We have an integrator who fits out industrial yards, one customer site at a time, and they want a wheeled robot that patrols outdoors and inspects equipment, so nobody walks the night round. Call it 60 a year. The ground is paving and gravel, with kerbs up to 60 mm and a paved 15 degree ramp that it must climb fully loaded and stand on with the power off. It needs 2 m/s on the flat, 4 hours on a charge, a 48 V system like their other vehicles, and IP54.

It has to drive through a 950 mm gate, turn round in a dead-end aisle 1.5 m wide, and shift sideways along a row of cabinets without turning its body. The camera has to look all round and straight up from at least 1.2 m, but pipes cross the route at 1.6 m. They'll add up to 50 kg of their own equipment over the middle of the top, plus a 1 kg laser scanner with four M4 screws on a 70 mm square that needs a clear view over at least 250 degrees. Keep the empty robot under 160 kg for their tail lift.

Anyone nearby must be able to stop it with one button, even if one of that button's wires has failed. If it dies, one person has to be able to push it away. One fitter should be able to change the battery on site without opening the body. We're a sheet-metal and machine shop with two people on assembly. There are no moulds or press tools for this job, so plan around that.

**Design reasoning**

**1. What the yard asks of each wheel**

I size at the limits: 160 kg plus 50 kg, so 210 kg or 2,060 N.

- Ramp: 2,060 × sin 15° is 533 N. With 60 N of rolling drag, four wheels of 195 mm radius need 29 N m each.
- Kerb of 60 mm: with both axles driving, a wheel needs 1,030 × 0.195 × 0.72 / 1.69 / 2 = 43 N m.
- Kerb strike: I take 3 kN at one wheel's axle, about one and a half times the loaded weight. With my mass estimate of 125 kg, that is 2.4 g empty and 1.7 g loaded.
- A hand leaning on anything that sticks out: 150 N.

**2. Moving sideways on gravel**

Skid steering can turn on the spot but cannot move sideways. Roller wheels can, but gravel jams small rollers. So all four wheels drive, and each steers 90 degrees either way. The steering axes are 650 mm apart across and 670 mm lengthwise. Turning the wheels about 45 degrees spins the robot on the spot.

Each wheel is a bought 48 V hub motor with a 390 × 95 mm pneumatic tyre. It gives 30 N m rated and 66 N m peak, and has a 40 N m spring-applied brake. A separate motor and gearbox would have to hang beside the wheel and need room there through the whole steering angle.

**3. The body stands above its own wheels**

Wheels beside the body would need deep arches to turn 90 degrees, and the gate leaves no width for them. I put the body over the wheels. A tyre reaches 430 mm at full bump, and the shell's hem is at 505 mm.

That raises the mass, so the heavy battery hangs between the wheels in a box whose floor is 395 mm up. Seen from above, the tyres' sweep clears the box's corners by about 16 mm.

**4. A leg that slides and steers**

A rigid chassis would lift a wheel on uneven ground. A swinging arm needs room beside the wheel through the whole steering angle. Two parallel rods hung from the steering shaft turn with the wheel and need only a narrow space.

- The 25 mm rods are 100 mm apart, with 40 mm of bump and 15 mm of droop.
- Two springs give about 8.4 N/mm per leg. They are fitted 25 mm short of their free length, so they carry 210 N at ride height.
- At the mass limit, with about 13 kg unsprung per corner, each leg carries 390 N. On level ground it settles 21 mm and keeps 19 mm of bump. On the ramp about 220 N more shifts onto each lower leg, with the centre of mass taken at 0.6 m, and it then rests on its bump rings.
- At ride height the strike acts 267 mm below the crown, the block that clamps the rods. Each rod has an 18 mm bore and sees 400 N m, or about 360 MPa, and 380 MPa at full droop. The wheel's 80 mm offset from the rods raises that to about 460 MPa. Plain S355 would yield, so the rods are 42CrMo4, chromed, which quenched and tempered yields at 750 MPa.
- Each rod is also a sealed oil damper. A floating brass ring opens on the bump and shuts on the rebound.

**5. Keeping kerb blows out of the steering reducer**

Hanging the leg on the reducer's shaft would put the strike into its small bearings. Instead, a hollow shaft runs in two 32007 taper rollers 60 mm apart. The worse one sees under 3 × 391 / 60 = 20 kN, against a static rating near 50 kN. The reducer beside the shaft sees only torque and tooth load.

Turning a standing, braked wheel takes about 17 N m. With 515 N on it and a friction of 0.8, 9 come from the contact patch, at a mean radius of 22 mm, and 8 from the tyre's 20 mm offset. The drive gives 0.48 × 25 × 3 × 0.87 = 31 N m. The wheel's cable passes through the shaft and hangs free for 600 mm, so full lock twists it 150 degrees per metre.

**6. A frame that takes the twist**

In sideways travel the strike puts 3,000 × 0.345 = 1,035 N m of twist into a long beam. A 60 × 30 tube of 3 mm wall sees 112 MPa in shear. With 2 mm it would be 159 MPa before bending is added. Over the 140 mm to the cross beam, bending adds 87 MPa to the 3 mm tube: about 210 MPa together, against 355. The long beams are therefore 3 mm and the other tubes 2 mm, all in S355.

**7. A welded shell that still seals**

The shell is 1.5 mm 5052 sheet, folded and welded into one lift-off piece. Weld pull makes its size uncertain, so it does not fit tightly on the floor. A sponge strip fills a 4 mm gap, and upright slots at the four side screws take up the error. Covers on the shoulders close service hatches, and a hollow gasket under each keeps the water out.

**8. Camera, scanner and payload share one deck**

A tapered mast puts the camera's axis at 1,389 mm. A stool under the deck carries mast and payload straight to the long beams, so the thin deck carries neither. The scanner's bracket stands ahead of the mast with its top at 892 mm, above the whip antennas at 866 mm. A folded tail shelf is screwed to the rear slope.

**9. Stopping, pushing and changing the pack**

The 48 V, 30 Ah pack holds 1,440 Wh, or 360 W for four hours. I estimate 340 W at 2 m/s on paving: 60 N × 2 m/s at two-thirds efficiency is 180 W, electronics and held-open brakes take about 150 W, and the customer's scanner takes 10 W.

There are three stop buttons, one on the rear panel and one on each front corner of the shell, with two contacts each. Each channel of a two-channel safety relay runs through one contact of every button in series. The relay opens the contactor, removes drive torque and lets the brakes close. A socket under the floor takes a hand control that opens the brakes for pushing, from the robot's 24 V or an outside pack.

Ten screws release the battery box. It is lowered on a jack and unplugged on the ground.

**Making, at 60 a year without tooling**

- Frame: tube sawn, drilled and welded in a jig, with turned and tapped sleeves through the beams where the legs bolt on.
- Shell, covers, mast, floor and boxes: laser-cut and bent sheet. Inside radii mostly equal the thickness, and nuts are pressed into the flat blanks.
- Crowns, axle bridges, corner plates and gear covers: milled 6061. Housings and fork tubes are turned.
- Shafts and rods: turned and ground 42CrMo4. Gears are hobbed.
- Flat gaskets: laser-cut foam and rubber.
- Bought: hub motors, tyres, steering gearmotors, bearings, seals, battery, drivers, computer, camera and lamps.

**Assembly and service**

1. Weld and coat the frame, then bolt on the corner plates.
2. Fit each steering spindle from below, then its gear, locknut, cover and drive from above.
3. Screw on the floor with its seals and the brake resistor.
4. Build each leg on the bench, bolt it to its shaft, then fit and plug in the wheel.
5. Fit the electronics tray on rubber mounts, then the stool.
6. Lower the welded and coated shell over the frame, screw it to the floor and fit the control panel.
7. Fit scanner bracket, mast and camera, plug in the leads of shell, panel, camera and scanner socket through the hatches, and close the covers.
8. Plug the battery in on the ground and jack its box up last.

**Check against the brief**

The payload's frame called for below is not yet in the model that follows. It must be added before release.

- Ramp: it climbs, on 29 of 66 N m peak. That it can keep climbing on 30 N m rated is not shown, as the drag is a guess and must be measured. The brakes hold 4 × 40 / 0.195 = 820 N against 533 N.
- Kerb of 60 mm: torque is enough, 43 of 66 N m peak. To be tested.
- Speed: met, 120 rpm gives 2.45 m/s against 2.
- Four hours: not shown. 340 of 360 W on paper leaves too little for gravel, ramps, cold and an ageing pack. To be tested on such ground, and the pack sized from that before release.
- 48 V: met.
- IP54: to be tested.
- Gate: met, 837 of 950 mm over the marker lamps with the wheels straight. Wheels turned beyond about 35 degrees would touch the posts, and at full lock they stand about 1,040 mm wide.
- Turning: met, the shelf's tip sweeps a 1.27 m circle in the 1.5 m aisle.
- Sideways travel: met, with 90 degrees of steering each way.
- Camera: met, 1,389 mm up against 1,200, with endless pan and 90 degrees of tilt. The top is at 1,449 mm, and clears the 1,600 mm pipes even from a kerb.
- Scanner: view met without the payload, as the mast hides about 72 degrees and leaves 288 against 250. The bracket has four M4 clearance holes on a 70 mm square. The customer's equipment must stay below the scanner's view or within the 110 degrees behind it. Its lead plugs into a capped M12 socket in the right shoulder cover, above a hatch and within its gasket, so nobody has to open the shell for it. The socket is part of the IP54 test. It brings 12 V and Ethernet from the router, and a matching plug must be supplied with the robot. The customer must choose a scanner that runs on 12 V and draws no more than 10 W.
- Payload of 50 kg: not shown for load, missed for room. The stool's windowed 3 mm legs have to be worked out for it in a kerb strike, and the mast's foot covers nearly all the supported deck. The equipment needs a frame that straddles the mast and shares its screws. Its stiffness under 50 kg has to be worked out, and how the shoulder covers come off beneath it. The customer must first give the equipment's size.
- Mass: estimated at 125 kg. A fuller sum may reach 142 kg without the payload's frame, still under 160. The first one must be weighed.
- Stop button: met. A failed wire is covered by the two channels. With the button on the rear panel alone, someone in front would have to go round to it, so each front corner has one too, 670 mm up.
- Pushing: about 60 N of rolling drag on level paving. With a flat battery, the hand control needs an outside 24 V pack to open the brakes. Both must be supplied with the robot and are not in the model yet. The pack must give the 2 A that the four brakes draw. If the robot dies with its wheels turned for a spin, they must first be turned straight by hand, against the steering gears. To be tested. On the ramp 533 N pulls it downhill, too much for one person: missed there, until a winch for its tow points is added.
- Battery change: met, from below.
- Making: no piece needs a mould or press tool. Whether two people can assemble 60 a year is not shown; the hours must be added up.

Weak spots, the last two still open:

- Drivers, computer and steering drives can be replaced only after lifting off mast and shell.
- The scanner's bracket stands on the 1.5 mm deck ahead of the stool, with nothing under it. It must be worked out for the hand's 150 N. How much it shakes is to be tested.
- In a kerb strike the bought axle, taken as solid, sees about 250 MPa where it steps to 20 mm. A 12 mm bore for the lead would make that 300 MPa, and the step's notch adds more. Its maker must confirm the bore and the steel.

design.py (build123d, millimetres) builds the pieces and their assembly, and ends with product, the parts list, where each made piece names the folder of its shop programs. Part 1 of 5:

FILE: design.py
"""The nose points to -y, its left is +x."""
import math
from functools import cache

from build123d import *


# ---- Axes
STEER_X, STEER_Y = 325, 335  # steering axes from the middle
SPIN_ANGLE = 44  # each wheel from straight ahead
STEER_LOCK = 90  # each way from straight ahead
WHEEL_OFFSET = 20  # tyre centre outboard of its steering axis
ROD_X, ROD_Y = -60, 50  # fork rods from the steering axis
DROOP, BUMP = 15, 40  # fork travel from the empty robot's ride height
MAST_Y = 12
PAN_ANGLE, TILT_RANGE = 43, 90
CORNERS = [(1, -1), (-1, -1), (1, 1), (-1, 1)]
CORNER_NAMES = ["front left", "front right", "rear left", "rear right"]
SIDES = (1, -1)

# ---- Threads and holes
PITCH = {3: 0.5, 4: 0.7, 5: 0.8, 6: 1, 8: 1.25, 10: 1.5}
CLEAR = {3: 3.4, 4: 4.5, 5: 5.5, 6: 6.6, 8: 9, 10: 11}
COUNTERBORE = {5: 10, 6: 11, 8: 14}
CAP_HEAD = {3: 5.5, 4: 7, 5: 8.5, 6: 10, 8: 13, 10: 16}
BUTTON_HEAD = {3: 5.7, 4: 7.6, 5: 9.5, 6: 10.5, 10: 17.5}
CLINCH = {3: (4.2, 6.3, 1.5), 4: (5.4, 7.9, 2), 5: (6.4, 8.7, 2), 6: (8.7, 11, 4)}  # shank, body, height
RIVET_NUT_HOLE, RIVET_NUT_HEAD, RIVET_NUT_PROUD, RIVET_NUT_LENGTH = 9, 13, 1.5, 16
FINE_PITCH = 1.5
LEAD_IN = 0.5  # chamfer on bores, spigots and shaft ends
SLIP = 0.02  # comes off a shaft or spigot that is pushed in by hand
CUP_GRIP, CONE_GRIP = 0.06, 0.02  # interference of the steering bearings: R7 in aluminium, m5 on the shaft

# ---- Shell; its panels share the robot's datum
SKIN, SOFT_BEND = 1.5, 4  # sheet; inside radius on the deck and the covers
HALF_WIDTH, NOSE_Y, TAIL_Y = 400, -445, 412
HEM_Z, STEP_Z, TOP_Z, DECK_Z = 505, 567, 720, 766
CORNER_X, CORNER_Y, TAIL_CORNER = 315, -407, 12
INSET, BEVEL_DROP = 9, 6  # the lower band lies behind a bevel
ARCH_FRONT, ARCH_REAR = (-240, -188), (49, 17)  # y of the side notch at its foot and at its top
NOTCH_MITRE = (2.5, 6.5)  # its two bevels stop short of their corner, at root and tip
LEDGE_X, GUSSET_TAB = 172, 14
NOTCH_X, NOTCH_Y, NOTCH_Z = 141, -352, 657
DECK_X, DECK_FRONT, DECK_REAR = 138, -316, 281
RECESS_Y, RECESS_TOP_X, RECESS_FOOT_X, RECESS_Z = 400, 247, 168, 552
RECESS_BEVEL, RECESS_SILL = 12, 9
SLOPE_FOOT_X, SLOPE_FOOT_Z = 160, 692
CHIN_Y, CHIN_TOP, CHIN_FOOT, CHIN_DROP, CHIN_SEAM = -457, (160, 553), (137, 501), 8, 0.4  # (x, z) of the face's corners
LAMP_X, LAMP_Z, LAMP_WINDOW, LAMP_DEPTH = 212, 621, (112, 64), 35
LAMP_BODY, LAMP_LENS, LAMP_BEZEL = (74, 50, 28), 36, (5, 3)  # the bezel's width and thickness
HATCHES = [(-205, 220), (55, 260)]  # service windows in the ledge: middle and length along y
HATCH_X, HATCH_WIDTH = 287, 170
GASKET_Y, GASKET_LOOP, GASKET_SECTION = -65, (194, 540), (10, 19, 1.5)  # round the hatches, under each cover
SHELL_SCREW_Y, SHELL_SCREW_Z = (-324, 294), 529
SHELL_SLOT, DECK_HOLE = (9, 6.5), 9  # upright slots at the shell's screws, and wide holes in the deck, take up its weld pull
SHELL_WASHER = (5.3, 15, 1)  # ISO 7093, captive on its screw: it bridges the slot and bears over the spacer's whole face
SPACER_D, SPACER_BORE, SPACER_CONE, SPACER_PLAY = 18, 9, 2.5, 0.25  # the spacers' cones lead the shell over the floor
HEM_SEAL, LINER_FRONT, LINER_WIDTH = (5, 8, 6), -230, 16  # the seal's height over the hem, its width and its free thickness
SHEET_SEAL, SHEET_SEAL_FITTED = 1, 0.8  # rubber under the mast and the pods

# ---- Shoulder covers and what sits on the shell
COVER_Z, COVER_SLOPE, BAND_Z = 738, 11, 657
COVER_TIP_Y, BAND_FRONT = -440, -347
POD_X, POD_Y, POD_BODY, POD_FLANGE, POD_SCREWS = 272, 270, (80, 104, 17), (106, 112, 2), (94, 84)
STANDOFF_D, LEAD_HOLE, HATCH_SCREW = 7.1, 25.5, (210, -385)
SCANNER_AT = (-230, -150)  # the scanner's socket, in the right cover above the front hatch
POD_JACK, MARKER_JACK = (9, 8), (10, 14)  # keyed sockets at the back of pod and marker lamp
GROMMET_HOLE, GROMMET_BORE, GROMMET_D, GROMMET_LIP = 20, 15, 25, 2
MARKER_Z, MARKER_BODY, MARKER_PITCH, MARKER_BASE = 684, (84, 28, 17), 100, 4
MARKER_CELLS, MARKER_CELL = 6, (11, 12)
BLOCK_X, BLOCK_Y, BLOCK_Z, BLOCK_FOOT = 55, -430, 754, 22
BLOCK_SCREW_Y = (-412, -372)
BRACKET_T, BRACKET_Y, BRACKET_Z, BRACKET_FOOT = 2, -224, 892, 26
BRACKET_TOP, BRACKET_BASE = (59, 53), (70, 61)  # half width, half length
BRACKET_SLOT, BRACKET_SLITS, BRACKET_SLIT_PITCH = (62, 28), (46, 14), (78, 58)
BRACKET_SCREW_Y, LIDAR_HOLES, LIDAR_BORE = 42, 70, 30
SHELF_ROOT, SHELF_TIP = (322, 12, 102, 742, 702), (630, 45, 68, 747, 726)  # y, half top, half width, z of top and hem
SHELF_FALL = 0.3  # of the roof, from its top to its hems
SHELF_FOOT_T, SHELF_FOOT_RIM, SHELF_HEEL = 4, 3, (70, 394)  # the plate that the shelf is welded on
SHELF_SCREWS = [(s * x, y) for x, y in ((14, 340), (72, 384)) for s in SIDES]
DOUBLER_T, DOUBLER_EDGE = 3, [(50, 286), (88, 396)]  # stiffens the deck under the shelf
WHIP_X, WHIP_Y, WHIP_TOP, WHIP_D, WHIP_STUD = 132, 362, 866, 14, 6.35
PANEL_X, PANEL_Z, PANEL_SIZE, PANEL_T, PANEL_CORNER = -87, 618, (136, 108), 3, 10
PANEL_SCREWS, PANEL_WINDOW, WINDOW_CORNER = (114, 84), (112, 80), 16
PANEL_FOAM, PANEL_WASHER = 1.5, (5.3, 10, 1)  # the panel's gasket, and the washers in it that stop its squeeze
METER_AT, METER_BEZEL, METER_BODY = (0, 21), (58, 24), (54, 20, 22)
BUTTON_PITCH, BUTTON_DROP, STOP_D, START_D = 39, -24, 16, 19
FRONT_STOP_Z = 670  # a stop button on each front corner
SOCKET_AT, SOCKET_FLANGE, SOCKET_D, SOCKET_SCREWS, SOCKET_LUG = (4, 630), 31, 20, 24, (-15, 21)
EYE_AT, EYE_D = (0, 678), 16

# ---- Mast and camera
MAST_T, MAST_FOOT, MAST_HEAD, MAST_TOP_Z = 2, 216, 156, 1206
FOOT_T, FOOT_SIZE, FOOT_SCREWS, FOOT_WINDOW = 3, 256, (70, 118), 170
FOOT_Z = DECK_Z + SHEET_SEAL_FITTED
CAP_T = 6
GLAND_Z, GLAND_D = 1129, 25
POST_CIRCLE, POST_HEIGHT = 140, 20
PLATTER_D, PLATTER_T, CAMERA_CIRCLE = 160, 6, 90
CAMERA_D, CAMERA_BASE, CAMERA_RING, CAMERA_SEAM, CAMERA_AXIS = 126, 37, 54, 90, 157
BALL_D, BALL_WIDTH = 120, 74
WINDOWS = [(0, 42), (40, 22), (-44, 22)]  # angle above the line of sight, diameter
CAMERA_Z = MAST_TOP_Z + POST_HEIGHT + PLATTER_T

# ---- Wheel: 4.00-8 tyre on a hub motor
TYRE_D, TYRE_SECTION, TYRE_WALL, KNOB_HEIGHT, KNOBS = 390, 88, 6, 6, 36
KNOB_ROWS = [(0, 21, 0), (28, 17, 0.5), (-28, 17, 0.5), (56, 17, 0), (-56, 17, 0)]  # angle round the section, width, stagger
BEAD_D, RIM_WIDTH, RIM_D, RIM_WEB = 202, 62, 226, 36
WELL_D, WELL_FLOOR, WELL_MOUTH = 174, 18, 28  # one side of a bead drops in here while the other is levered over the flange
HUB_D, HUB_FACE, HUB_SCREW_CIRCLE, HUB_CAP_D = 186, 38, 165, 138
DRUM_BORE, DRUM_HALF, AIR_GAP, STACK, SLOTS, POLES = 150, 30, 0.6, 44, 27, 30
DRUM_WALL, MAGNET_LENGTH = 4, STACK + 4  # the steel drum, cast into the rim, closes the flux behind the magnets
HUB_RATED, HUB_PEAK, HUB_BRAKE = 30, 66, 40  # N m
HUB_BEARING, HUB_SEAL_T = (25, 47, 12), 7  # 6005 and its DIN 3760 seal
AXLE_MIDDLE, COVER_LIP = 30, (43, 2)  # each 6005 lies between the axle's thick middle and a lip in its cover: bore and thickness
AXLE_D, AXLE_FLATS, AXLE_BORE, AXLE_FILLET, AXLE_NUT_T = 20, 17, 12, 4, 18
AXLE_Z = TYRE_D / 2

# ---- Leg
CROWN_Z, CROWN_T, CROWN_NOSE, CROWN_BACK, CROWN_HALF, CROWN_SHOULDER = 494, 32, 43, -86, 80, -38
CROWN_CIRCLE, PILOT_D, PILOT_DEPTH, CROWN_SINK = 70, 40, 4, 12
ROD_D, ROD_LENGTH, ROD_SEAT = 25, 240, 28
ROD_PLUG, ROD_PLUG_HOLE, ROD_TAP = (20, 14, 25, 4), 20.5, 15  # DIN 908: thread, length, collar and its height
PINCH_Y, PINCH_SINK, PINCH_DEPTH, SLIT = 70, 9, 48, 2
WAY_WIDTH, WAY_DEPTH, WAY_SLOT, WHEEL_CABLE = 17, 15.5, 20, 10  # cable way in the crown
LEG_PLUG = (16, 27)  # each half of the wheel cable's coupling; it passes bridge, axle nut, crown and steering shaft
KEEPER_X, KEEPER_SIZE, KEEPER_PITCH = CROWN_BACK + LEG_PLUG[1], (24, 46, 2), 28
TUBE_Z, TUBE_LENGTH, TUBE_D, COLLAR_D, COLLAR_LENGTH = 145, 240, 36, 42, 22
SPIGOT_D, TUBE_FLOOR, TUBE_BORE, CROSS_BOLT_Z = 32, 35, 26, 11
BUSH_D, BUSH_LENGTH, BUSH_PITCH, WIPER_D, WIPER_HEIGHT = 28, 25, 82, 33, 5
ROD_SEAL, ROD_SEAL_GROOVE, SEAL_LAND = (ROD_D, 33, 5), 7, (29, 2)  # the oil seal, and the land between it and the wiper, which the bushes pass
BACK_UP_RING = (*ROD_SEAL[:2], 1.5)  # carries the seal's whole heel over that land
SEAL_LIP = 0.1  # each lip of a cup seal is pressed back by that share of its section
SPRING_BORE, ROD_WEB, ROD_WEB_HOLE = 18, 24, 12.3  # inside the rod
ROD_LEAD, BORE_LEAD = 20, 15  # degrees of the cones that lead the rod into its seals, and the piston into the rod
ROD_NOSE, ROD_MOUTH = 1, 0.25  # what the first cone takes off a side, and the chamfer over the plug's thread
SPRING_D, SPRING_WIRE, SPRING_COILS, SPRING_FREE = 17, 2.6, 37, 185
# Each fork leg is sealed and holds 36 ml of ISO VG 46 oil. The guide post is its damper rod, and the piston ring, which floats in its groove, is the valve.
# On a bump the ring drops on the collar's four corners: oil comes up through the wide foot holes and the post, and passes the cap's ports, the ring's bore and the collar's flats,
# for 0.5 bar at 0.5 m/s when cold. On the way back the ring shuts against the cap, and the oil leaves by the bleed hole, which the rod's web covers for the last 5 mm, so that the fork tops out on oil.
GUIDE_D, GUIDE_BORE, GUIDE_TAP, FOOT_HOLE, BLEED_HOLE = 12, 6.8, 17.5, (4, 23), (1.5, 10)  # holes: diameter, and height over the post's foot or the web
POST_WASHER = (8.4, 24, 2)  # ISO 7093: spreads the post's foot, under a tie bolt at 15 N m, over the tube's floor
PISTON_COLLAR, COLLAR_FLATS, PISTON_GROOVE = (16, 4), (12.2, 2), 5  # the flats: across, and how far down the collar
PISTON_RING, PISTON_SLOT = (14.5, SPRING_BORE - 0.06, 3.5), (3, 2)  # a screwdriver in the slot holds the post against its bolt
PISTON_CAP, CAP_SEAT, CAP_PORTS = (10, 17.8, 10), (16.2, 7), (5, 4)  # two crossed ports leave four pads, which guide the post and carry the spring
CAP_PRESS, CAP_STUB, TIE_SINK, TIE_SEAL = 0.04, 8, (14.5, 26), (8.7, 14, 1)
REBOUND_RING, BUMP_BORE, SOFT_GRIP = (11.5, 15, 12), 19, 0.5  # the bump ring is that much larger than its bore
BRIDGE_SIZE, BRIDGE_CORNER, BRIDGE_WEB, BRIDGE_WAIST = (42, 144, 80), 15, 30, 54
ROD_Z = CROWN_Z - CROWN_T + ROD_SEAT - ROD_LENGTH
FLOOR_OF_TUBE = TUBE_Z + TUBE_FLOOR
POST_Z = FLOOR_OF_TUBE + POST_WASHER[2]
BUFFER_HEIGHT = ROD_Z - BUMP - POST_Z
WEB_TOP = ROD_Z + ROD_WEB - POST_Z  # this and the next four from the post's foot
PISTON_Z = WEB_TOP + DROOP + REBOUND_RING[2]
GROOVE_Z = PISTON_Z + PISTON_COLLAR[1]
HEAD_Z = GROOVE_Z + PISTON_GROOVE
GUIDE_LENGTH = HEAD_Z + CAP_STUB
SPRING_Z = POST_Z + HEAD_Z + PISTON_CAP[2]
SPRING_FITTED = CROWN_Z - ROD_PLUG[1] - SPRING_Z
ROD_SEAL_TOP = TUBE_LENGTH - WIPER_HEIGHT - SEAL_LAND[1]
BUSH_Z = ROD_SEAL_TOP - ROD_SEAL_GROOVE - BUSH_LENGTH - BUSH_PITCH

# ---- Frame, floor and belly box
BEAM_W, BEAM_H, BEAM_WALL, BEAM_Z = 30, 60, 2, 510
LONG_WALL = 3  # the legs twist the long beams when the robot meets a kerb sideways
BEAM_CORNER = 2  # a tube's outer radius in walls, EN 10219
LONG_X, LONG_LENGTH, CROSS_Y, OUTRIGGER_Y, OUTRIGGER_END = 245, 790, 195, 250, 382
BEAM_TOP = BEAM_Z + BEAM_H
PLATE_T, PLATE_X, PLATE_Y = 14, (-90, 57), (-105, 60)  # its edges from the steering axis, inboard and outboard
SLEEVE_D, SLEEVE_COLLAR, SLEEVE_CORE, SLEEVE_TAP, SLEEVE_PLAY = 16, 18, 8.5, 26, 0.1  # tapped M10 and welded through the beams
SLEEVE_END_Y, SLEEVE_OUT_X = 380, 369
TOW_Y = 160  # the tow screws come out for M10 eye bolts, to tow or lash the robot; slings for lifting go round the crowns
FLOOR_T, FLOOR_RIM, FLOOR_SIDE_Z, FLOOR_GAP, FLOOR_WINDOW = 1.5, 20, 566, 4, (330, 324)  # the hem seal closes the gap to the shell
FLOOR_ARCH = (-215, 60, 580)  # from y to y the floor's sides rise to z, behind the shell's notch
SPLASH_RING = (83, 104, 3)  # bore, outside, thickness
FLOOR_Z = BEAM_Z - RIVET_NUT_PROUD - FLOOR_T
FLOOR_END_Y, FLOOR_OUT_X = 345, 340  # screws under the beams' ends
BELLY_T, BELLY_SIZE, BELLY_Z, BELLY_FLANGE, BELLY_SCREW_X = 2, (366, 350), 395, 36, (-140, 0, 140)
BELLY_SIDE_FLANGE, FLANGE_SCREW_AT, BELLY_FOAM, BELLY_WASHER = 28, (199, 60), 2.5, (6.4, 12, 1.6)  # washers in the gasket stop its squeeze
DRAIN_AT, DRAIN_D = (163, 155), 12
BATTERY_SIZE, STRAP_WIDTH, STRAP_Y, STRAP_FOOT = (270, 300, 140), 30, 110, 22
BATTERY_STOP, BATTERY_STOP_Z = (200, 22, 20), 482  # rubber bars between the pack's ends and the box
PAD_FREE, PAD_T, PAD_RIM = 5, 3.5, 15  # the straps squeeze the battery's foam pad from the first to the second
STOOL_T, STOOL_X, STOOL_LENGTH, STOOL_HEEL, STOOL_SCREW_Y, STOOL_WINDOW = 3, 133, 268, 18, 100, (200, 150)
STOOL_SHELF = [(263, STOOL_LENGTH / 2), (290, 90), (381, 70)]  # its feet run on between the servos, as shelves under the middle hatches for all that is plugged or serviced
STOOL_Z = BEAM_TOP + RIVET_NUT_PROUD

# ---- Steering unit
BEARING_BORE, BEARING_D, BEARING_T, BEARING_CUP, BEARING_PITCH = 35, 62, 18, 14, 60  # 32007
SEAL_BORE, SEAL_WIDTH = 45, 8
V_RING, V_RING_PRESS = (6, 6.8), (0.5, 0.3)  # VA-85, stretched over the flange's rim: its section and its body's width; how far body and lip are drawn into their faces
WEAR_RING = (88, 106, 4)  # the V-ring's lip runs on it; the room between that lip and the shaft's seal is packed with grease
FLANGE_D, FLANGE_T, SHAFT_BORE, STUB_D, STUB_LENGTH, THREAD_LENGTH = 86, 10, 18, 25, 20, 10
GROMMET_SEAT, CABLE_GROMMET, CABLE_BUSH = (20, 26), (22, 16), (12, 23, 3, 10)  # seat: diameter and end; grommet: free diameter and length; bush: bore, collar, its height, length
HOUSING_Z, HOUSING_D, HOUSING_BORE, HOUSING_SPIGOT = 506, 84, 55, 72
PILOT_LENGTH, SPIGOT_RELIEF = 5, 0.6  # the spigot swells round the upper cup, so only its root fits the plate
HOUSING_FLANGE_D, HOUSING_FLANGE_T, HOUSING_CIRCLE = 114, 14, 95
LOWER_BEARING_Z = 517
UPPER_BEARING_Z = LOWER_BEARING_Z + BEARING_PITCH
MODULE, GEAR_TEETH, PINION_TEETH, BACKLASH, REDUCER_RATIO = 1.5, 66, 22, 0.1, 25
SERVO_TORQUE, EFFICIENCY = 0.48, 0.87  # N m; of reducer and gear pair
STEER_TORQUE = round(SERVO_TORQUE * REDUCER_RATIO * GEAR_TEETH / PINION_TEETH * EFFICIENCY)
CENTRES = MODULE * (GEAR_TEETH + PINION_TEETH) / 2
GEAR_Z = UPPER_BEARING_Z + BEARING_T
GEAR_FACE, GEAR_LENGTH, GEAR_BOSS, GEAR_HUB, GEAR_HOLE, GEAR_HOLE_CIRCLE = (2, 17), 25, 44, 52, 15, 68
PINION_WIDTH, OUTPUT_D = 18, 14
GEAR_KEY, PINION_KEY = (10, 8, 20, 5), (5, 5, 16, 3)  # DIN 6885: width, height, length, depth in the shaft
LOCKNUT_D, LOCKNUT_T = 52, 9  # KMK 7
STOP_RADIUS, STOP_GROOVE, OVERRUN = 40, (10, 4), 4
CASE_Z = BEAM_TOP + PLATE_T
CASE_HALF, CASE_CORNER, CASE_NOSE, CASE_HEIGHT, CASE_ROOF = 60, 12, 38, 40, 10
GEAR_ROOM, PINION_ROOM, CASE_HOLE, CASE_EAR = 111, 64, 54, 12
CASE_SCREWS = [(x * 48, y * 47) for x in SIDES for y in SIDES]
CASE_DOWELS, DOWEL_D, DOWEL_LENGTH = [(35, 54), (-35, 54)], 5, 16
DOWEL_SLOT = (6, DOWEL_D + 2 * SLIP)  # the cover's second dowel lies in a slot that points to the first
CASE_TOP = CASE_Z + CASE_HEIGHT
REDUCER_D, REDUCER_HEIGHT, REDUCER_PILOT, REDUCER_CIRCLE, REDUCER_SINK = 60, 90, 40, 52, 5.5
REDUCER_INPUT, SERVO_LENGTH = 55, 105
RING_D, READER_SIZE, READER_SCREWS = 58, (35, 27, 18), [(14, 51), (-14, 51)]  # the ring is larger than the locknut, so that the reader clears both
RING_Z = GEAR_Z + GEAR_LENGTH + THREAD_LENGTH

# ---- Electrics
MOUNT_D, MOUNT_HEIGHT, TRAY_SIZE, TRAY_SLOT_Y, TRAY_SLOT = 20, 15, (420, 650, 3), -60, (70, 28)
EDGE_TRIM, THIN_LEAD, CAMERA_CABLE = (1.5, 5), 3, 9  # wall and lip of the trim in the tray's slot; diameters of leads
TRAY_Z = BEAM_TOP + RIVET_NUT_PROUD + MOUNT_HEIGHT
TRAY_TOP = TRAY_Z + TRAY_SIZE[2]
EAR, EAR_T, PLUG = 11, 3, (11, 14, 8)
TRAY_UNITS = {  # size, number of plugs, places (x, y, turn)
    "Traction driver": ((150, 97, 31), 5, [(0, -272, 0), (0, 272, 0)]),
    "Steering driver": ((150, 97, 31), 7, [(125, 12, 90), (-125, 12, 90)]),
    "Computer": ((160, 110, 48), 4, [(-85, 155, 0)]),
    "Inertial unit": ((62, 40, 22), 1, [(38, 40, 90)]),
    "Converter 24V": ((96, 74, 32), 3, [(150, 275, 0)]),
    "Converter 12V": ((96, 74, 32), 3, [(-150, 275, 0)]),
    "Main fuse": ((100, 36, 34), 2, [(-110, -100, 0)]),
    "Contactor": ((90, 56, 58), 5, [(-95, -182, 0)]),
    "Precharge resistor": ((72, 29, 16), 2, [(-182, -140, 90)]),
    "Precharge relay": ((64, 30, 28), 3, [(60, -130, 0)]),
    "Brake chopper": ((110, 76, 40), 2, [(88, 140, 0)]),
}
STOOL_UNITS = {
    "Safety relay": ((100, 36, 60), 4, [(268, 12, 90)]),
    "Charge diode": ((52, 26, 18), 2, [(268, 90, 90)]),
    "Fuse block": ((170, 70, 36), 12, [(-272, 12, 90)]),
    "Router": ((120, 64, 28), 8, [(-345, 12, 90)]),
}
UNITS = {**TRAY_UNITS, **STOOL_UNITS}
BOARD_AT, BOARD_SIZE, BOARD_HOLES, BOARD_LIFT = (333, 12), (120, 90, 1.6), (110, 80), 9
BOARD_PLUGS = {"supply": (-39, 37), "safety relay": (-19, 37), "release": (1, 37), "meter": (19, 37), "computer": (38, 37), "resistor switch": (52, 26), "charge pilot": (52, 16),
               "precharge": (-46, -37), "contactor": (-35, -37), "drives": (-16, -37), "head lamps": (5, -37), "markers": (21, -37), "main switch": (38, -37)}
# The brake resistor hangs under the floor, below a bright heat shield with an air gap on each side, in a slotted guard that is blind toward the battery
RESISTOR_X, RESISTOR_Y, RESISTOR_SIZE, RESISTOR_HOLES, RESISTOR_STANDOFF = -8, 280, (335, 60, 30), (322, 40), 8
SHIELD_SIZE, SHIELD_HOLES, GUARD_WIDTH, GUARD_DEPTH = (344, 116), (280, 101), 83, 43
GUARD_SLOT, GUARD_PITCH, GUARD_SLOTS, GUARD_NOTCH = (60, 6), 12, 26, (11, 29)  # air comes in from below; the notches pass the resistor's two leads
GUARD_VENT, VENT_PITCH, GUARD_VENTS, VENT_Z = (72, 10), 80, 4, 29  # and leaves at the top of the rear wall
RESISTOR_LEAD, RESISTOR_LEAD_Y, LEAD_FLOOR_X, LEAD_TRAY_X = 8, 15, 174, 219  # they rise through the floor, and then between tray and beam
SHIELD_Z = FLOOR_Z + FLOOR_T - RESISTOR_STANDOFF - SKIN
RELEASE_AT, RELEASE_D, RELEASE_TAIL = (-45, -342), 16, 15  # socket that opens the wheel brakes, under the floor beside the isolator
ISOLATOR_AT, ISOLATOR_BODY, ISOLATOR_NECK, ISOLATOR_PITCH = (-105, -342), (50, 42), 22, 26  # its handle is under the floor, behind the chin
BATTERY_Z = BELLY_Z + BELLY_T + PAD_T
BATTERY_TOP = BATTERY_Z + BATTERY_SIZE[2]
PACK_PLUG, PACK_PLUG_AT, PACK_POLES, PACK_LEAD = (36, 48, 16), (85, -40), 16, 8  # each half of the pack's two-pole connector, and where they meet
PACK_LOOP = (-108, (115, -132))  # the service loop's inner lead lies round this x and these y
CLIP_X, CLIP_Y, CLIP_D, CLIP_WIDTH, CLIP_FOOT, CLIP_SCREW = 18, -95, 12.6, 12, (18.5, 1.8), 12.5  # P-clips hold the pack's leads under the tray


# ---- Helpers
UP = (Align.CENTER, Align.CENTER, Align.MIN)
DOWN = (Align.CENTER, Align.CENTER, Align.MAX)


def circle_of(diameter, count, start=0):
    """Points spaced evenly on a bolt circle."""
    turns = [math.radians(start + 360 * k / count) for k in range(count)]
    return [(diameter / 2 * math.cos(t), diameter / 2 * math.sin(t)) for t in turns]


def grid_of(wide, long, x=0, y=0):
    """The corners of a rectangle about x, y."""
    return [(x + i * wide / 2, y + j * long / 2) for i in SIDES for j in SIDES]


def broken(profile):
    """A lathe profile of (diameter, z) or (diameter, z, chamfer) corners as (radius, z) points."""
    points, corners = [], [Vector(c[0] / 2, c[1]) for c in profile]
    for k, corner in enumerate(corners):
        if len(profile[k]) == 2:
            points.append(corner)
        else:
            points += [corner + (corners[j % len(corners)] - corner).normalized() * profile[k][2] for j in (k - 1, k + 1)]
    return [(p.X, p.Y) for p in points]


def half_section(profile):
    """The sketch that is revolved about z."""
    with BuildSketch(Plane.XZ) as section:
        Polygon(*broken(profile), align=None)
    return section.sketch


def ring_profile(bore, outside, height, edge=0.3):
    return [(bore, 0, edge), (outside, 0, edge), (outside, height, edge), (bore, height, edge)]


def rims(part, diameter, *levels):
    """Round edges of that diameter at those heights."""
    return [e for e in part.edges().filter_by(GeomType.CIRCLE) if abs(2 * e.radius - diameter) < 1e-3 and any(abs(e.arc_center.Z - z) < 1e-3 for z in levels)]


def tooth_gaps(teeth):
    """The gaps between involute teeth of 20 degrees; a tooth lies on +x."""
    pitch = MODULE * teeth / 2
    base, tip, root = pitch * math.cos(math.radians(20)), pitch + MODULE, pitch - 1.25 * MODULE
    involute = lambda r: math.tan(math.acos(min(base / r, 1))) - math.acos(min(base / r, 1))
    half = lambda r: (math.pi * MODULE + 2 * BACKLASH) / (4 * pitch) - involute(pitch) + involute(r)
    spot = lambda r, turn: (r * math.cos(turn), r * math.sin(turn))
    start, end = root + 0.3 * MODULE, tip + 0.2
    flank = [(root, half(start) - 0.2 * MODULE / root)] + [(r, half(r)) for r in (start, (start + end) / 2, end)]
    left, right = [[spot(r, way * turn) for r, turn in flank] for way in SIDES]
    with BuildSketch() as gap:
        with BuildLine():
            Polyline(left[1], left[0], right[0], right[1])
            ThreePointArc(*left[1:])
            ThreePointArc(*right[1:])
            Line(left[-1], right[-1])
        make_face()
    with BuildSketch() as gaps:
        with PolarLocations(0, teeth, 180 / teeth):
            add(gap.sketch)
    return gaps.sketch


def sides_of(points):
    return list(zip(points, points[1:] + points[:1]))


def normal_of(points):
    return sum((a.cross(b) for a, b in sides_of(points)), Vector()).normalized()


def facet(outward, *points, side=1):
    """One flat face of a sheet piece, by its corners on the outer skin; side -1 mirrors it in x."""
    points = [Vector(side * x, y, z) for x, y, z in points]
    return points if normal_of(points).dot(Vector(side * outward[0], *outward[1:])) > 0 else points[::-1]


def across(outward, *points):
    """A facet that is symmetric in x, by the corners of its left half."""
    return facet(outward, *points, *[(-x, y, z) for x, y, z in points[::-1]])


def plane_of(face, x_dir):
    return Plane(sum(face, Vector()) / len(face), x_dir, normal_of(face))


def meetings(face, others):
    """Where a facet meets others: its edge, the other facet and its edge, and the angle of the fold (convex is positive)."""
    for k, (a, b) in enumerate(sides_of(face)):
        way = (b - a).normalized()
        for j, other in enumerate(others):
            for m, (c, d) in enumerate(sides_of(other)):
                in_line = (c - a).cross(way).length + (d - a).cross(way).length < 1e-3
                if in_line and min((c - a).dot(way), (b - a).length) - max((d - a).dot(way), 0) > 1:
                    yield k, j, m, math.atan2(normal_of(face).cross(normal_of(other)).dot(way), normal_of(face).dot(normal_of(other)))


def set_back(face, amounts):
    """A facet's edges, each moved inward by its amount."""
    inward = [normal_of(face).cross((b - a).normalized()) for a, b in sides_of(face)]
    ends = []
    for k, corner in enumerate(face):
        (u, p), (v, q) = (inward[k - 1], amounts[k - 1]), (inward[k], amounts[k])
        c = u.dot(v)
        ends.append((corner + u * p, corner + v * q) if c > 0.999 else (corner + (u * (p - c * q) + v * (q - c * p)) / (1 - c * c),) * 2)
    return [(a[1], b[0]) for a, b in sides_of(ends)]


def folded(thick, faces, neighbours=(), short=0, radius=None):
    """Sheet folded at an inside radius of one thickness, unless one is given: each facet hangs on the first earlier one that it meets.
    Other meetings, also with the neighbours' facets, are open corners for a weld; free edges end short by that much."""
    radius = radius or thick
    back, bends = [[short] * len(face) for face in faces], {}
    for i, face in enumerate(faces):
        for k, j, m, angle in sorted(meetings(face, [*faces, *neighbours]), key=lambda found: found[1]):
            back[i][k] = max(thick * math.tan(angle / 2), 0) + (0.2 if j < len(faces) else 0.02)
            if j < i:
                bends.setdefault(i, (k, j, m, angle))
    for i, (k, j, m, angle) in bends.items():
        back[i][k] = back[j][m] = (radius + thick if angle > 0 else radius) * math.tan(abs(angle) / 2)
    edges = [set_back(face, amounts) for face, amounts in zip(faces, back)]
    with BuildPart() as sheet:
        for face, rim in zip(faces, edges):
            corners = [p for (a, b), (c, _) in sides_of(rim) for p in ([a] if (b - c).length < 1e-6 else [a, b])]
            extrude(Face(Wire.make_polygon(corners)), thick, dir=-normal_of(face))
        for i, (k, j, m, angle) in bends.items():
            (a, b), (c, d), out = edges[i][k], edges[j][m], normal_of(faces[i])
            way = (b - a).normalized()
            a, b = a + way * max((d - a).dot(way), 0), b + way * min((c - b).dot(way), 0)
            axis = Axis(a - out * (radius + thick), way) if angle > 0 else Axis(a + out * radius, -way)
            add(Solid.revolve(Face(Wire.make_polygon([a, b, b - out * thick, a - out * thick])), math.degrees(abs(angle)), axis))
    return sheet.part


# ---- The shell's facets, by panel
def front_slope_y(z):
    return DECK_FRONT + (NOTCH_Y - DECK_FRONT) * (DECK_Z - z) / (DECK_Z - NOTCH_Z)


def rear_slope_z(y):
    return DECK_Z + (SLOPE_FOOT_Z - DECK_Z) * (y - DECK_REAR) / (RECESS_Y - DECK_REAR)


CORNER_TURN = math.atan2(CORNER_Y - NOSE_Y, HALF_WIDTH - CORNER_X)
SKIRT_X, SKIRT_Y, SKIRT_Z = HALF_WIDTH - INSET, NOSE_Y + INSET, STEP_Z - BEVEL_DROP
SKIRT_CORNER_X = CORNER_X - INSET * math.tan(CORNER_TURN / 2)
SKIRT_CORNER_Y = CORNER_Y + INSET * math.tan(math.pi / 4 - CORNER_TURN / 2)
SIDE_END = TAIL_Y - TAIL_CORNER
SLOPE_TOP_Y = DECK_REAR + (RECESS_Y - DECK_REAR) * (DECK_Z - TOP_Z) / (DECK_Z - SLOPE_FOOT_Z)
SLOPE_NORMAL = Vector(0, DECK_Z - SLOPE_FOOT_Z, RECESS_Y - DECK_REAR).normalized()
FRONT, BACK, LEFT, ABOVE, BELOW = (0, -1, 0), (0, 1, 0), (1, 0, 0), (0, 0, 1), (0, 0, -1)


def wall(outward, a, b, low, high, side=1):
    """An upright facet from a to b in plan."""
    return facet(outward, (*a, low), (*b, low), (*b, high), (*a, high), side=side)


def nose_facets():
    inner, outer = (CORNER_X, NOSE_Y), (HALF_WIDTH, CORNER_Y)
    under_inner, under_outer = (SKIRT_CORNER_X, SKIRT_Y, SKIRT_Z), (SKIRT_X, SKIRT_CORNER_Y, SKIRT_Z)
    return [across(FRONT, (*inner, STEP_Z), (*inner, TOP_Z), (LEDGE_X, NOSE_Y, TOP_Z), (NOTCH_X, NOSE_Y, NOTCH_Z)),
            *[wall(FRONT, inner, outer, STEP_Z, TOP_Z, s) for s in SIDES],
            across(BELOW, (*inner, STEP_Z), under_inner),
            *[facet(BELOW, (*inner, STEP_Z), (*outer, STEP_Z), under_outer, under_inner, side=s) for s in SIDES]]


def skirt_facets():
    inner, outer = (SKIRT_CORNER_X, SKIRT_Y), (SKIRT_X, SKIRT_CORNER_Y)
    return [across(FRONT, (*inner, HEM_Z), (*inner, SKIRT_Z)),
            *[wall(FRONT, inner, outer, HEM_Z, SKIRT_Z, s) for s in SIDES],
            *[facet(LEFT, (*outer, HEM_Z), (SKIRT_X, ARCH_FRONT[0], HEM_Z), (SKIRT_X, ARCH_FRONT[1], SKIRT_Z), (*outer, SKIRT_Z), side=s) for s in SIDES]]


def side_facets(side):
    x, sill = HALF_WIDTH, HEM_Z + BEVEL_DROP
    top, foot = Vector(x, ARCH_REAR[1], STEP_Z), Vector(x, ARCH_REAR[0], sill)
    down = (foot - top).normalized()
    lip = Vector(-INSET, down.Z * BEVEL_DROP, -down.Y * BEVEL_DROP)
    root, tip = NOTCH_MITRE
    ledge = [(x, CORNER_Y), (x, SIDE_END), (x - TAIL_CORNER, TAIL_Y), (RECESS_TOP_X, TAIL_Y), (RECESS_TOP_X - RECESS_BEVEL, RECESS_Y), (LEDGE_X, RECESS_Y),
             (LEDGE_X, SLOPE_TOP_Y), (LEDGE_X, front_slope_y(TOP_Z)), (LEDGE_X, NOSE_Y), (CORNER_X, NOSE_Y)]
    return [facet(LEFT, (x, CORNER_Y, STEP_Z), top, foot, (x, SIDE_END, sill), (x, SIDE_END, TOP_Z), (x, CORNER_Y, TOP_Z), side=side),
            facet(ABOVE, *[(*p, TOP_Z) for p in ledge], side=side),
            facet(BELOW, (x, CORNER_Y, STEP_Z), (x, top.Y - root, STEP_Z), (SKIRT_X, top.Y - tip, SKIRT_Z), (SKIRT_X, SKIRT_CORNER_Y, SKIRT_Z), side=side),
            facet(FRONT, top + down * root, foot, foot + lip, top + down * tip + lip, side=side),
            facet(BELOW, foot, (x, SIDE_END - SKIN * 2, sill), (SKIRT_X, SIDE_END - SKIN * 2 + INSET, HEM_Z), (SKIRT_X, foot.Y, HEM_Z), side=side)]


def rear_facets():
    x = HALF_WIDTH - TAIL_CORNER
    return [across(BACK, (x, TAIL_Y, HEM_Z), (x, TAIL_Y, TOP_Z), (RECESS_TOP_X, TAIL_Y, TOP_Z), (RECESS_FOOT_X, TAIL_Y, RECESS_Z)),
            *[wall(BACK, (x, TAIL_Y), (HALF_WIDTH, SIDE_END), HEM_Z, TOP_Z, s) for s in SIDES]]


def recess_facets():
    lean = (RECESS_TOP_X - RECESS_FOOT_X) / (TOP_Z - RECESS_Z)
    top = (RECESS_TOP_X - RECESS_BEVEL, RECESS_Y, TOP_Z)
    foot = (RECESS_FOOT_X - RECESS_BEVEL + lean * RECESS_SILL, RECESS_Y, RECESS_Z + RECESS_SILL)
    return [across(BACK, foot, top, (LEDGE_X, RECESS_Y, TOP_Z), (SLOPE_FOOT_X, RECESS_Y, SLOPE_FOOT_Z)),
            across(BACK, foot, (RECESS_FOOT_X, TAIL_Y, RECESS_Z)),
            *[facet(BACK, foot, top, (RECESS_TOP_X, TAIL_Y, TOP_Z), (RECESS_FOOT_X, TAIL_Y, RECESS_Z), side=s) for s in SIDES]]


def deck_facets():
    front, rear = (DECK_X, DECK_FRONT, DECK_Z), (DECK_X, DECK_REAR, DECK_Z)
    low_front, low_rear = (LEDGE_X, front_slope_y(TOP_Z), TOP_Z), (LEDGE_X, SLOPE_TOP_Y, TOP_Z)
    return [across(ABOVE, front, rear),
            *[facet(ABOVE, front, rear, low_rear, low_front, side=s) for s in SIDES],
            across(ABOVE, rear, low_rear, (SLOPE_FOOT_X, RECESS_Y, SLOPE_FOOT_Z)),
            across(FRONT, front, low_front, (NOTCH_X, NOTCH_Y, NOTCH_Z))]


def notch_facets():
    front, rear = (NOTCH_X, NOSE_Y, NOTCH_Z), (NOTCH_X, NOTCH_Y, NOTCH_Z)
    return [across(ABOVE, front, rear),
            *[facet(ABOVE, front, rear, (LEDGE_X, front_slope_y(TOP_Z), TOP_Z), (LEDGE_X, NOSE_Y, TOP_Z), side=s) for s in SIDES]]


def gusset_facets(side):
    """The cheek between the deck's rear slope and the ledge, and its tab under the ledge."""
    foot = Vector(SLOPE_FOOT_X, RECESS_Y, SLOPE_FOOT_Z)
    front, rear = [foot + (Vector(LEDGE_X, y, TOP_Z) - foot) * (1 - SKIN / (TOP_Z - SLOPE_FOOT_Z)) for y in (SLOPE_TOP_Y, RECESS_Y)]
    a, b, tab = front + (0, 6 * SKIN, 0), rear - (0, 2 * SKIN, 0), Vector(GUSSET_TAB, 0, 0)
    return [facet(ABOVE, front, foot, rear, side=side), facet(ABOVE, a, b, b + tab, a + tab, side=side)]


@cache
def shell_facets():
    return nose_facets() + skirt_facets() + rear_facets() + recess_facets() + deck_facets() + notch_facets() + [f for s in SIDES for f in side_facets(s) + gusset_facets(s)]


def on_slope(x, y):
    """A place on the deck's rear slope, z outward."""
    return Plane((x, y, rear_slope_z(y)), (1, 0, 0), SLOPE_NORMAL).location


def on_recess(x, z):
    """A place on the rear recess, z outward and y up."""
    return Plane((x, RECESS_Y, z), (-1, 0, 0), BACK).location


def on_side(side, x, y, z):
    """A place on the left or right flank, z outward and y up."""
    return Plane((side * x, y, z), (0, side, 0), (side, 0, 0)).location


def on_corner(side, z):
    """The middle of a front corner's face at that height, z outward and y up."""
    turn = side * CORNER_TURN
    return Plane((side * (CORNER_X + HALF_WIDTH) / 2, (NOSE_Y + CORNER_Y) / 2, z), (math.cos(turn), math.sin(turn), 0), (math.sin(turn), -math.cos(turn), 0)).location


MAST_SCREWS = grid_of(2 * FOOT_SCREWS[0], 2 * FOOT_SCREWS[1]) + grid_of(2 * FOOT_SCREWS[1], 2 * FOOT_SCREWS[0])
BRACKET_SCREWS = grid_of(2 * BRACKET_BASE[0] + BRACKET_FOOT + BRACKET_T, 2 * BRACKET_SCREW_Y)
BLOCK_SCREWS = [(s * (BLOCK_X + BLOCK_FOOT / 2 + SKIN), y) for s in SIDES for y in BLOCK_SCREW_Y]
PUNCH = 2 * SKIN  # depth of a hole through one wall


def make_nose():
    with BuildPart() as nose:
        add(folded(SKIN, nose_facets(), shell_facets()))
        with BuildSketch(Plane.XZ.offset(-NOSE_Y)):
            with Locations((LAMP_X, LAMP_Z), (-LAMP_X, LAMP_Z)):
                RectangleRounded(*LAMP_WINDOW, SKIN)
        extrude(amount=-SKIN, mode=Mode.SUBTRACT)
        with Locations(*FRONT_STOPS):
            Hole(STOP_D / 2 + 0.15, PUNCH)
    return nose.part


def make_lamp_bezel():
    with BuildPart() as bezel:
        with BuildSketch():
            RectangleRounded(*[size + 2 * LAMP_BEZEL[0] for size in LAMP_WINDOW], LAMP_BEZEL[0])
            RectangleRounded(*LAMP_WINDOW, SKIN, mode=Mode.SUBTRACT)
        extrude(amount=LAMP_BEZEL[1])
    return bezel.part


def make_skirt():
    with BuildPart() as skirt:
        add(folded(SKIN, skirt_facets(), shell_facets()))
        for side in SIDES:
            with BuildSketch(Plane(on_side(side, SKIRT_X, SHELL_SCREW_Y[0], SHELL_SCREW_Z))):
                SlotOverall(*SHELL_SLOT, rotation=90)
            extrude(amount=-SKIN, mode=Mode.SUBTRACT)
    return skirt.part


def make_chin():
    (top_x, top_z), (foot_x, foot_z) = CHIN_TOP, CHIN_FOOT
    cheek = lambda y, z: (top_x + (z - top_z) * (top_x - foot_x) / (top_z - foot_z) + y - CHIN_Y, y, z)  # the cheeks fall back at 45 degrees
    top, foot = cheek(CHIN_Y, top_z), cheek(CHIN_Y, foot_z)
    brow, jaw = cheek(NOSE_Y - CHIN_SEAM, STEP_Z + 2 * SKIN), cheek(SKIRT_Y, foot_z - CHIN_DROP)
    faces = [across(FRONT, top, foot), across(ABOVE, top, brow), across(BELOW, foot, jaw),
             *[facet(LEFT, top, foot, jaw, cheek(SKIRT_Y, SKIRT_Z), cheek(NOSE_Y - CHIN_SEAM, STEP_Z), brow, side=s) for s in SIDES]]
    with BuildPart() as chin:
        add(folded(SKIN, faces, short=SKIN - 0.1))
    return chin.part


def side_panel(side):
    with BuildPart() as panel:
        add(folded(SKIN, side_facets(side), shell_facets()))
        with BuildSketch(Plane.XY.offset(TOP_Z)):
            for y, length in HATCHES:
                with Locations((side * HATCH_X, y)):
                    RectangleRounded(HATCH_WIDTH, length, 15)
            with Locations((side * POD_X, POD_Y)):
                Circle(GROMMET_HOLE / 2)
                with GridLocations(*POD_SCREWS, 2, 2):
                    Circle(STANDOFF_D / 2)
            with Locations((side * HATCH_SCREW[0], HATCH_SCREW[1])):
                Circle(STANDOFF_D / 2)
        extrude(amount=-SKIN, mode=Mode.SUBTRACT)
        with Locations(on_side(side, HALF_WIDTH, 0, MARKER_Z)):
            Hole(GROMMET_HOLE / 2, PUNCH)
            with GridLocations(MARKER_PITCH, 0, 2, 1):
                Hole(CLINCH[4][0] / 2, PUNCH)
        with BuildSketch(Plane(on_side(side, HALF_WIDTH, SHELL_SCREW_Y[1], SHELL_SCREW_Z))):
            SlotOverall(*SHELL_SLOT, rotation=90)
        extrude(amount=-SKIN, mode=Mode.SUBTRACT)
    return panel.part


def make_left_side():
    return side_panel(1)


def make_right_side():
    return side_panel(-1)


SKIRT_SPACER, SHELL_SPACER = FLOOR_GAP - SPACER_PLAY, FLOOR_GAP + INSET - SPACER_PLAY


def spacer_profile(length):
    return [(SPACER_BORE, 0), (SPACER_D, 0, SPACER_CONE), (SPACER_D, length), (SPACER_BORE, length)]


def make_shell_spacer():  # between the side panel and the floor's flange
    with BuildPart() as spacer:
        revolve(half_section(spacer_profile(SHELL_SPACER)))
    return spacer.part


def make_skirt_spacer():
    with BuildPart() as spacer:
        revolve(half_section(spacer_profile(SKIRT_SPACER)))
    return spacer.part


def notch_rear():
    """The (y, z) of the side notch's rear corners, along the tips of its bevels."""
    lean = math.atan2(ARCH_REAR[0] - ARCH_REAR[1], STEP_Z - HEM_Z - BEVEL_DROP)
    return [(ARCH_REAR[1] + (STEP_Z - z) * math.tan(lean) - BEVEL_DROP / math.cos(lean), z) for z in (SKIRT_Z, HEM_Z)]


def band_over(line, low, high):
    """The strip that runs from low to high above a line of (y, z) corners."""
    (start, _), (end, _), margin = line[0], line[-1], 2 * high
    with BuildSketch() as under:
        Polygon((end, HEM_Z - margin), *line[::-1], (start, HEM_Z - margin), align=None)
    with BuildSketch() as band:
        offset(under.sketch, high, kind=Kind.INTERSECTION)
        offset(under.sketch, low, kind=Kind.INTERSECTION, mode=Mode.SUBTRACT)
        with Locations((start, HEM_Z)):
            Rectangle(end - start, TOP_Z - HEM_Z, align=(Align.MIN, Align.MIN), mode=Mode.INTERSECT)
    return band.sketch


def make_hem_liner():  # carries the skirt's inner face on along the side panel's bevels, for the hem seal
    seat, end = SKIN * math.hypot(INSET, BEVEL_DROP) / INSET + 0.02, SIDE_END + INSET - SKIN * math.sqrt(2) - 0.02
    with BuildPart() as liner:
        with BuildSketch():
            add(band_over([(LINER_FRONT, SKIRT_Z), *notch_rear(), (end, HEM_Z)], seat, seat + LINER_WIDTH))
            with Locations((SHELL_SCREW_Y[1], SHELL_SCREW_Z)):
                Circle(SPACER_D / 2 + 0.5, mode=Mode.SUBTRACT)
        extrude(amount=SKIN)
    return liner.part


def make_rear_panel():
    with BuildPart() as panel:
        add(folded(SKIN, rear_facets(), shell_facets()))
    return panel.part


def make_rear_recess():
    with BuildPart() as recess:
        add(folded(SKIN, recess_facets(), shell_facets()))
        with BuildSketch(Plane(on_recess(PANEL_X, PANEL_Z))):
            RectangleRounded(*PANEL_WINDOW, WINDOW_CORNER)
            with GridLocations(*PANEL_SCREWS, 2, 2):
                Circle(CLINCH[4][0] / 2)
        with BuildSketch(Plane(on_recess(*SOCKET_AT))):
            Circle(SOCKET_D / 2 + 0.2)
            with GridLocations(SOCKET_SCREWS, SOCKET_SCREWS, 2, 2):
                Circle(CLINCH[3][0] / 2)
        with BuildSketch(Plane(on_recess(*EYE_AT))):
            Circle(EYE_D / 2 + 0.2)
        extrude(amount=-SKIN, mode=Mode.SUBTRACT)
    return recess.part


def make_deck():
    with BuildPart() as deck:
        add(folded(SKIN, deck_facets(), shell_facets(), radius=SOFT_BEND))
        with Locations((0, MAST_Y, DECK_Z)):
            Hole(GROMMET_HOLE / 2, PUNCH)
            with Locations(*MAST_SCREWS):
                Hole(DECK_HOLE / 2, PUNCH)
        with Locations((0, BRACKET_Y, DECK_Z)):
            with Locations(*BRACKET_SCREWS):
                Hole(CLINCH[5][0] / 2, PUNCH)
        with Locations(*[on_slope(*p) for p in SHELF_SCREWS]):
            Hole(CLEAR[4] / 2, PUNCH)
        with Locations(*[on_slope(s * WHIP_X, WHIP_Y) for s in SIDES]):
            Hole(CLEAR[6] / 2, PUNCH)
    return deck.part


def make_notch_tray():
    with BuildPart() as tray:
        add(folded(SKIN, notch_facets(), shell_facets()))
        with Locations(*[(*p, NOTCH_Z) for p in BLOCK_SCREWS]):
            Hole(CLINCH[4][0] / 2, PUNCH)
    return tray.part


def make_left_gusset():
    with BuildPart() as gusset:
        add(folded(SKIN, gusset_facets(1), shell_facets()))
    return gusset.part


def make_right_gusset():
    with BuildPart() as gusset:
        add(mirror(make_left_gusset(), Plane.YZ, mode=Mode.PRIVATE))
    return gusset.part


def tub_facets(x, y, depth):
    """An open box that stands on z = 0: floor, front and rear wall, and left and right wall."""
    return [across(BELOW, (x, -y, 0), (x, y, 0)),
            *[across((0, s, 0), (x, s * y, 0), (x, s * y, depth)) for s in SIDES],
            *[wall(LEFT, (x, -y), (x, y), 0, depth, s) for s in SIDES]]


def make_lamp_tray():
    with BuildPart() as tray:
        add(folded(SKIN, tub_facets(LAMP_WINDOW[0] / 2 + SKIN, LAMP_WINDOW[1] / 2 + SKIN, LAMP_DEPTH)))
        Hole(5.25, PUNCH)  # for the lamp's hollow M10 stud
    return tray.part

def shoulder_cover(side):
    inner, outer, rear, hem = LEDGE_X + SKIN, HALF_WIDTH + SKIN, TAIL_Y - 1, TOP_Z + 1
    foot = facet(ABOVE, (outer, BAND_FRONT, hem), (outer, rear, hem), (inner, rear, hem), (inner, COVER_TIP_Y, hem))
    top = [(a.X, a.Y, COVER_Z) for a, _ in set_back(foot, [COVER_SLOPE] * 4)]
    faces = [facet(ABOVE, *top, side=side),
             *[facet(ABOVE, a, b, d, c, side=side) for (a, b), (c, d) in zip(sides_of(top), sides_of(foot))],
             wall(LEFT, (outer, BAND_FRONT), (outer, SIDE_END), BAND_Z, hem, side)]
    with BuildPart() as cover:
        add(folded(SKIN, faces, radius=SOFT_BEND))
        with Locations((side * POD_X, POD_Y, COVER_Z)):
            Hole(LEAD_HOLE / 2, PUNCH)
            with GridLocations(*POD_SCREWS, 2, 2):
                Hole(CLEAR[4] / 2, PUNCH)
        if side * SCANNER_AT[0] > 0:
            with Locations((*SCANNER_AT, COVER_Z)):
                Hole(RELEASE_D / 2 + 0.1, PUNCH)
        with Locations((side * HATCH_SCREW[0], HATCH_SCREW[1], COVER_Z)):
            Hole(CLEAR[4] / 2, PUNCH)
        with Locations(on_side(side, outer, 0, MARKER_Z)):
            Hole(LEAD_HOLE / 2, PUNCH)
            with GridLocations(MARKER_PITCH, 0, 2, 1):
                Hole(CLEAR[4] / 2, PUNCH)
    return cover.part


def make_left_cover():
    return shoulder_cover(1)


def make_right_cover():
    return shoulder_cover(-1)


def make_hatch_gasket():  # at its free height, about its middle
    (wide, long), (strip, high, skin) = GASKET_LOOP, GASKET_SECTION
    with BuildPart() as gasket:
        with BuildSketch() as loop:
            RectangleRounded(wide, long, 2.5 * strip)
            offset(amount=-strip, mode=Mode.SUBTRACT)
        extrude(amount=high / 2, both=True)
        with BuildSketch():
            offset(loop.sketch, -skin)
        extrude(amount=high / 2 - skin, both=True, mode=Mode.SUBTRACT)
        with Locations(Location((wide / 2 - strip, 0, 0), (0, 90, 0))):
            Hole(1, strip / 2)  # vent
    return gasket.part


def make_nose_block():
    x, sole = BLOCK_X, NOTCH_Z + SKIN
    front, rear = (x, BLOCK_Y, BLOCK_Z), (x, front_slope_y(BLOCK_Z) - 1, BLOCK_Z)
    heel = front_slope_y(NOTCH_Z) - 1
    faces = [across(ABOVE, front, rear), across(FRONT, front, (x, BLOCK_Y, NOTCH_Z + 0.5)),
             *[facet(LEFT, front, rear, (x, heel, sole), (x, BLOCK_Y, sole), side=s) for s in SIDES],
             *[facet(ABOVE, (x, BLOCK_Y + 4, sole), (x, heel - 4, sole), (x + BLOCK_FOOT, heel - 4, sole), (x + BLOCK_FOOT, BLOCK_Y + 4, sole), side=s) for s in SIDES]]
    with BuildPart() as block:
        add(folded(SKIN, faces))
        with Locations(*[(*p, sole) for p in BLOCK_SCREWS]):
            Hole(CLEAR[4] / 2, PUNCH)
    return block.part


def hat_facets(top, base, foot, height, thick):
    """A hat section along y that stands on z = 0: top, two legs, two feet. top and base are half width and half length."""
    (a, b), (c, d) = top, base
    return [across(ABOVE, (a, -b, height), (a, b, height)),
            *[facet(LEFT, (a, -b, height), (a, b, height), (c, d, thick), (c, -d, thick), side=s) for s in SIDES],
            *[facet(ABOVE, (c, -d, thick), (c, d, thick), (c + foot, d, thick), (c + foot, -d, thick), side=s) for s in SIDES]]


def make_lidar_bracket():
    height = BRACKET_Z - DECK_Z
    faces = hat_facets(BRACKET_TOP, BRACKET_BASE, BRACKET_FOOT, height, BRACKET_T)
    lean = math.degrees(math.atan2(BRACKET_BASE[1] - BRACKET_TOP[1], height))
    with BuildPart() as bracket:
        add(folded(BRACKET_T, faces))
        for leg, side in zip(faces[1:3], SIDES):
            with BuildSketch(plane_of(leg, (0, side, 0))):
                SlotOverall(*BRACKET_SLOT, rotation=90)
                for way in SIDES:  # the slits follow the leg's edges
                    with Locations(Location((way * BRACKET_SLIT_PITCH[0] / 2, 0), 90 + way * lean)):
                        with GridLocations(BRACKET_SLIT_PITCH[1], 0, 2, 1):
                            SlotOverall(*BRACKET_SLITS)
            extrude(amount=-BRACKET_T, mode=Mode.SUBTRACT)
        with Locations((0, 0, height)):
            Hole(LIDAR_BORE / 2, PUNCH)
            with GridLocations(LIDAR_HOLES, LIDAR_HOLES, 2, 2):
                Hole(CLEAR[4] / 2, PUNCH)
        with Locations(*[(*p, BRACKET_T) for p in BRACKET_SCREWS]):
            Hole(CLEAR[5] / 2, PUNCH)
    return bracket.part


SHELF_FOOT = Plane(on_slope(0, RECESS_Y))


def shelf_edges():
    """The ridge, eave and hem of the tail shelf's left half: where each meets the foot plate, and its tip."""
    root, tip = [[Vector(top, y, ridge), Vector(wide, y, ridge - SHELF_FALL * (wide - top)), Vector(wide, y, hem)] for y, top, wide, ridge, hem in (SHELF_ROOT, SHELF_TIP)]
    seat = SHELF_FOOT.offset(SHELF_FOOT_T + SKIN * SLOPE_NORMAL.Z)
    return [(a + (b - a) * (seat.origin - a).dot(SLOPE_NORMAL) / (b - a).dot(SLOPE_NORMAL), b) for a, b in zip(root, tip)]


def make_tail_shelf():
    ridge, eave, hem = shelf_edges()
    faces = [across(ABOVE, *ridge), across(BACK, ridge[1], eave[1], hem[1]),
             *[facet(outward, *upper, *lower[::-1], side=s) for outward, upper, lower in ((ABOVE, ridge, eave), (LEFT, eave, hem)) for s in SIDES]]
    with BuildPart() as shelf:
        add(folded(SKIN, faces))
    return shelf.part


def up_slope(*points):
    """Points of the rear slope, by their x and y, in the plane of the shelf's foot."""
    return [tuple(SHELF_FOOT.to_local_coords(on_slope(*p).position))[:2] for p in points]
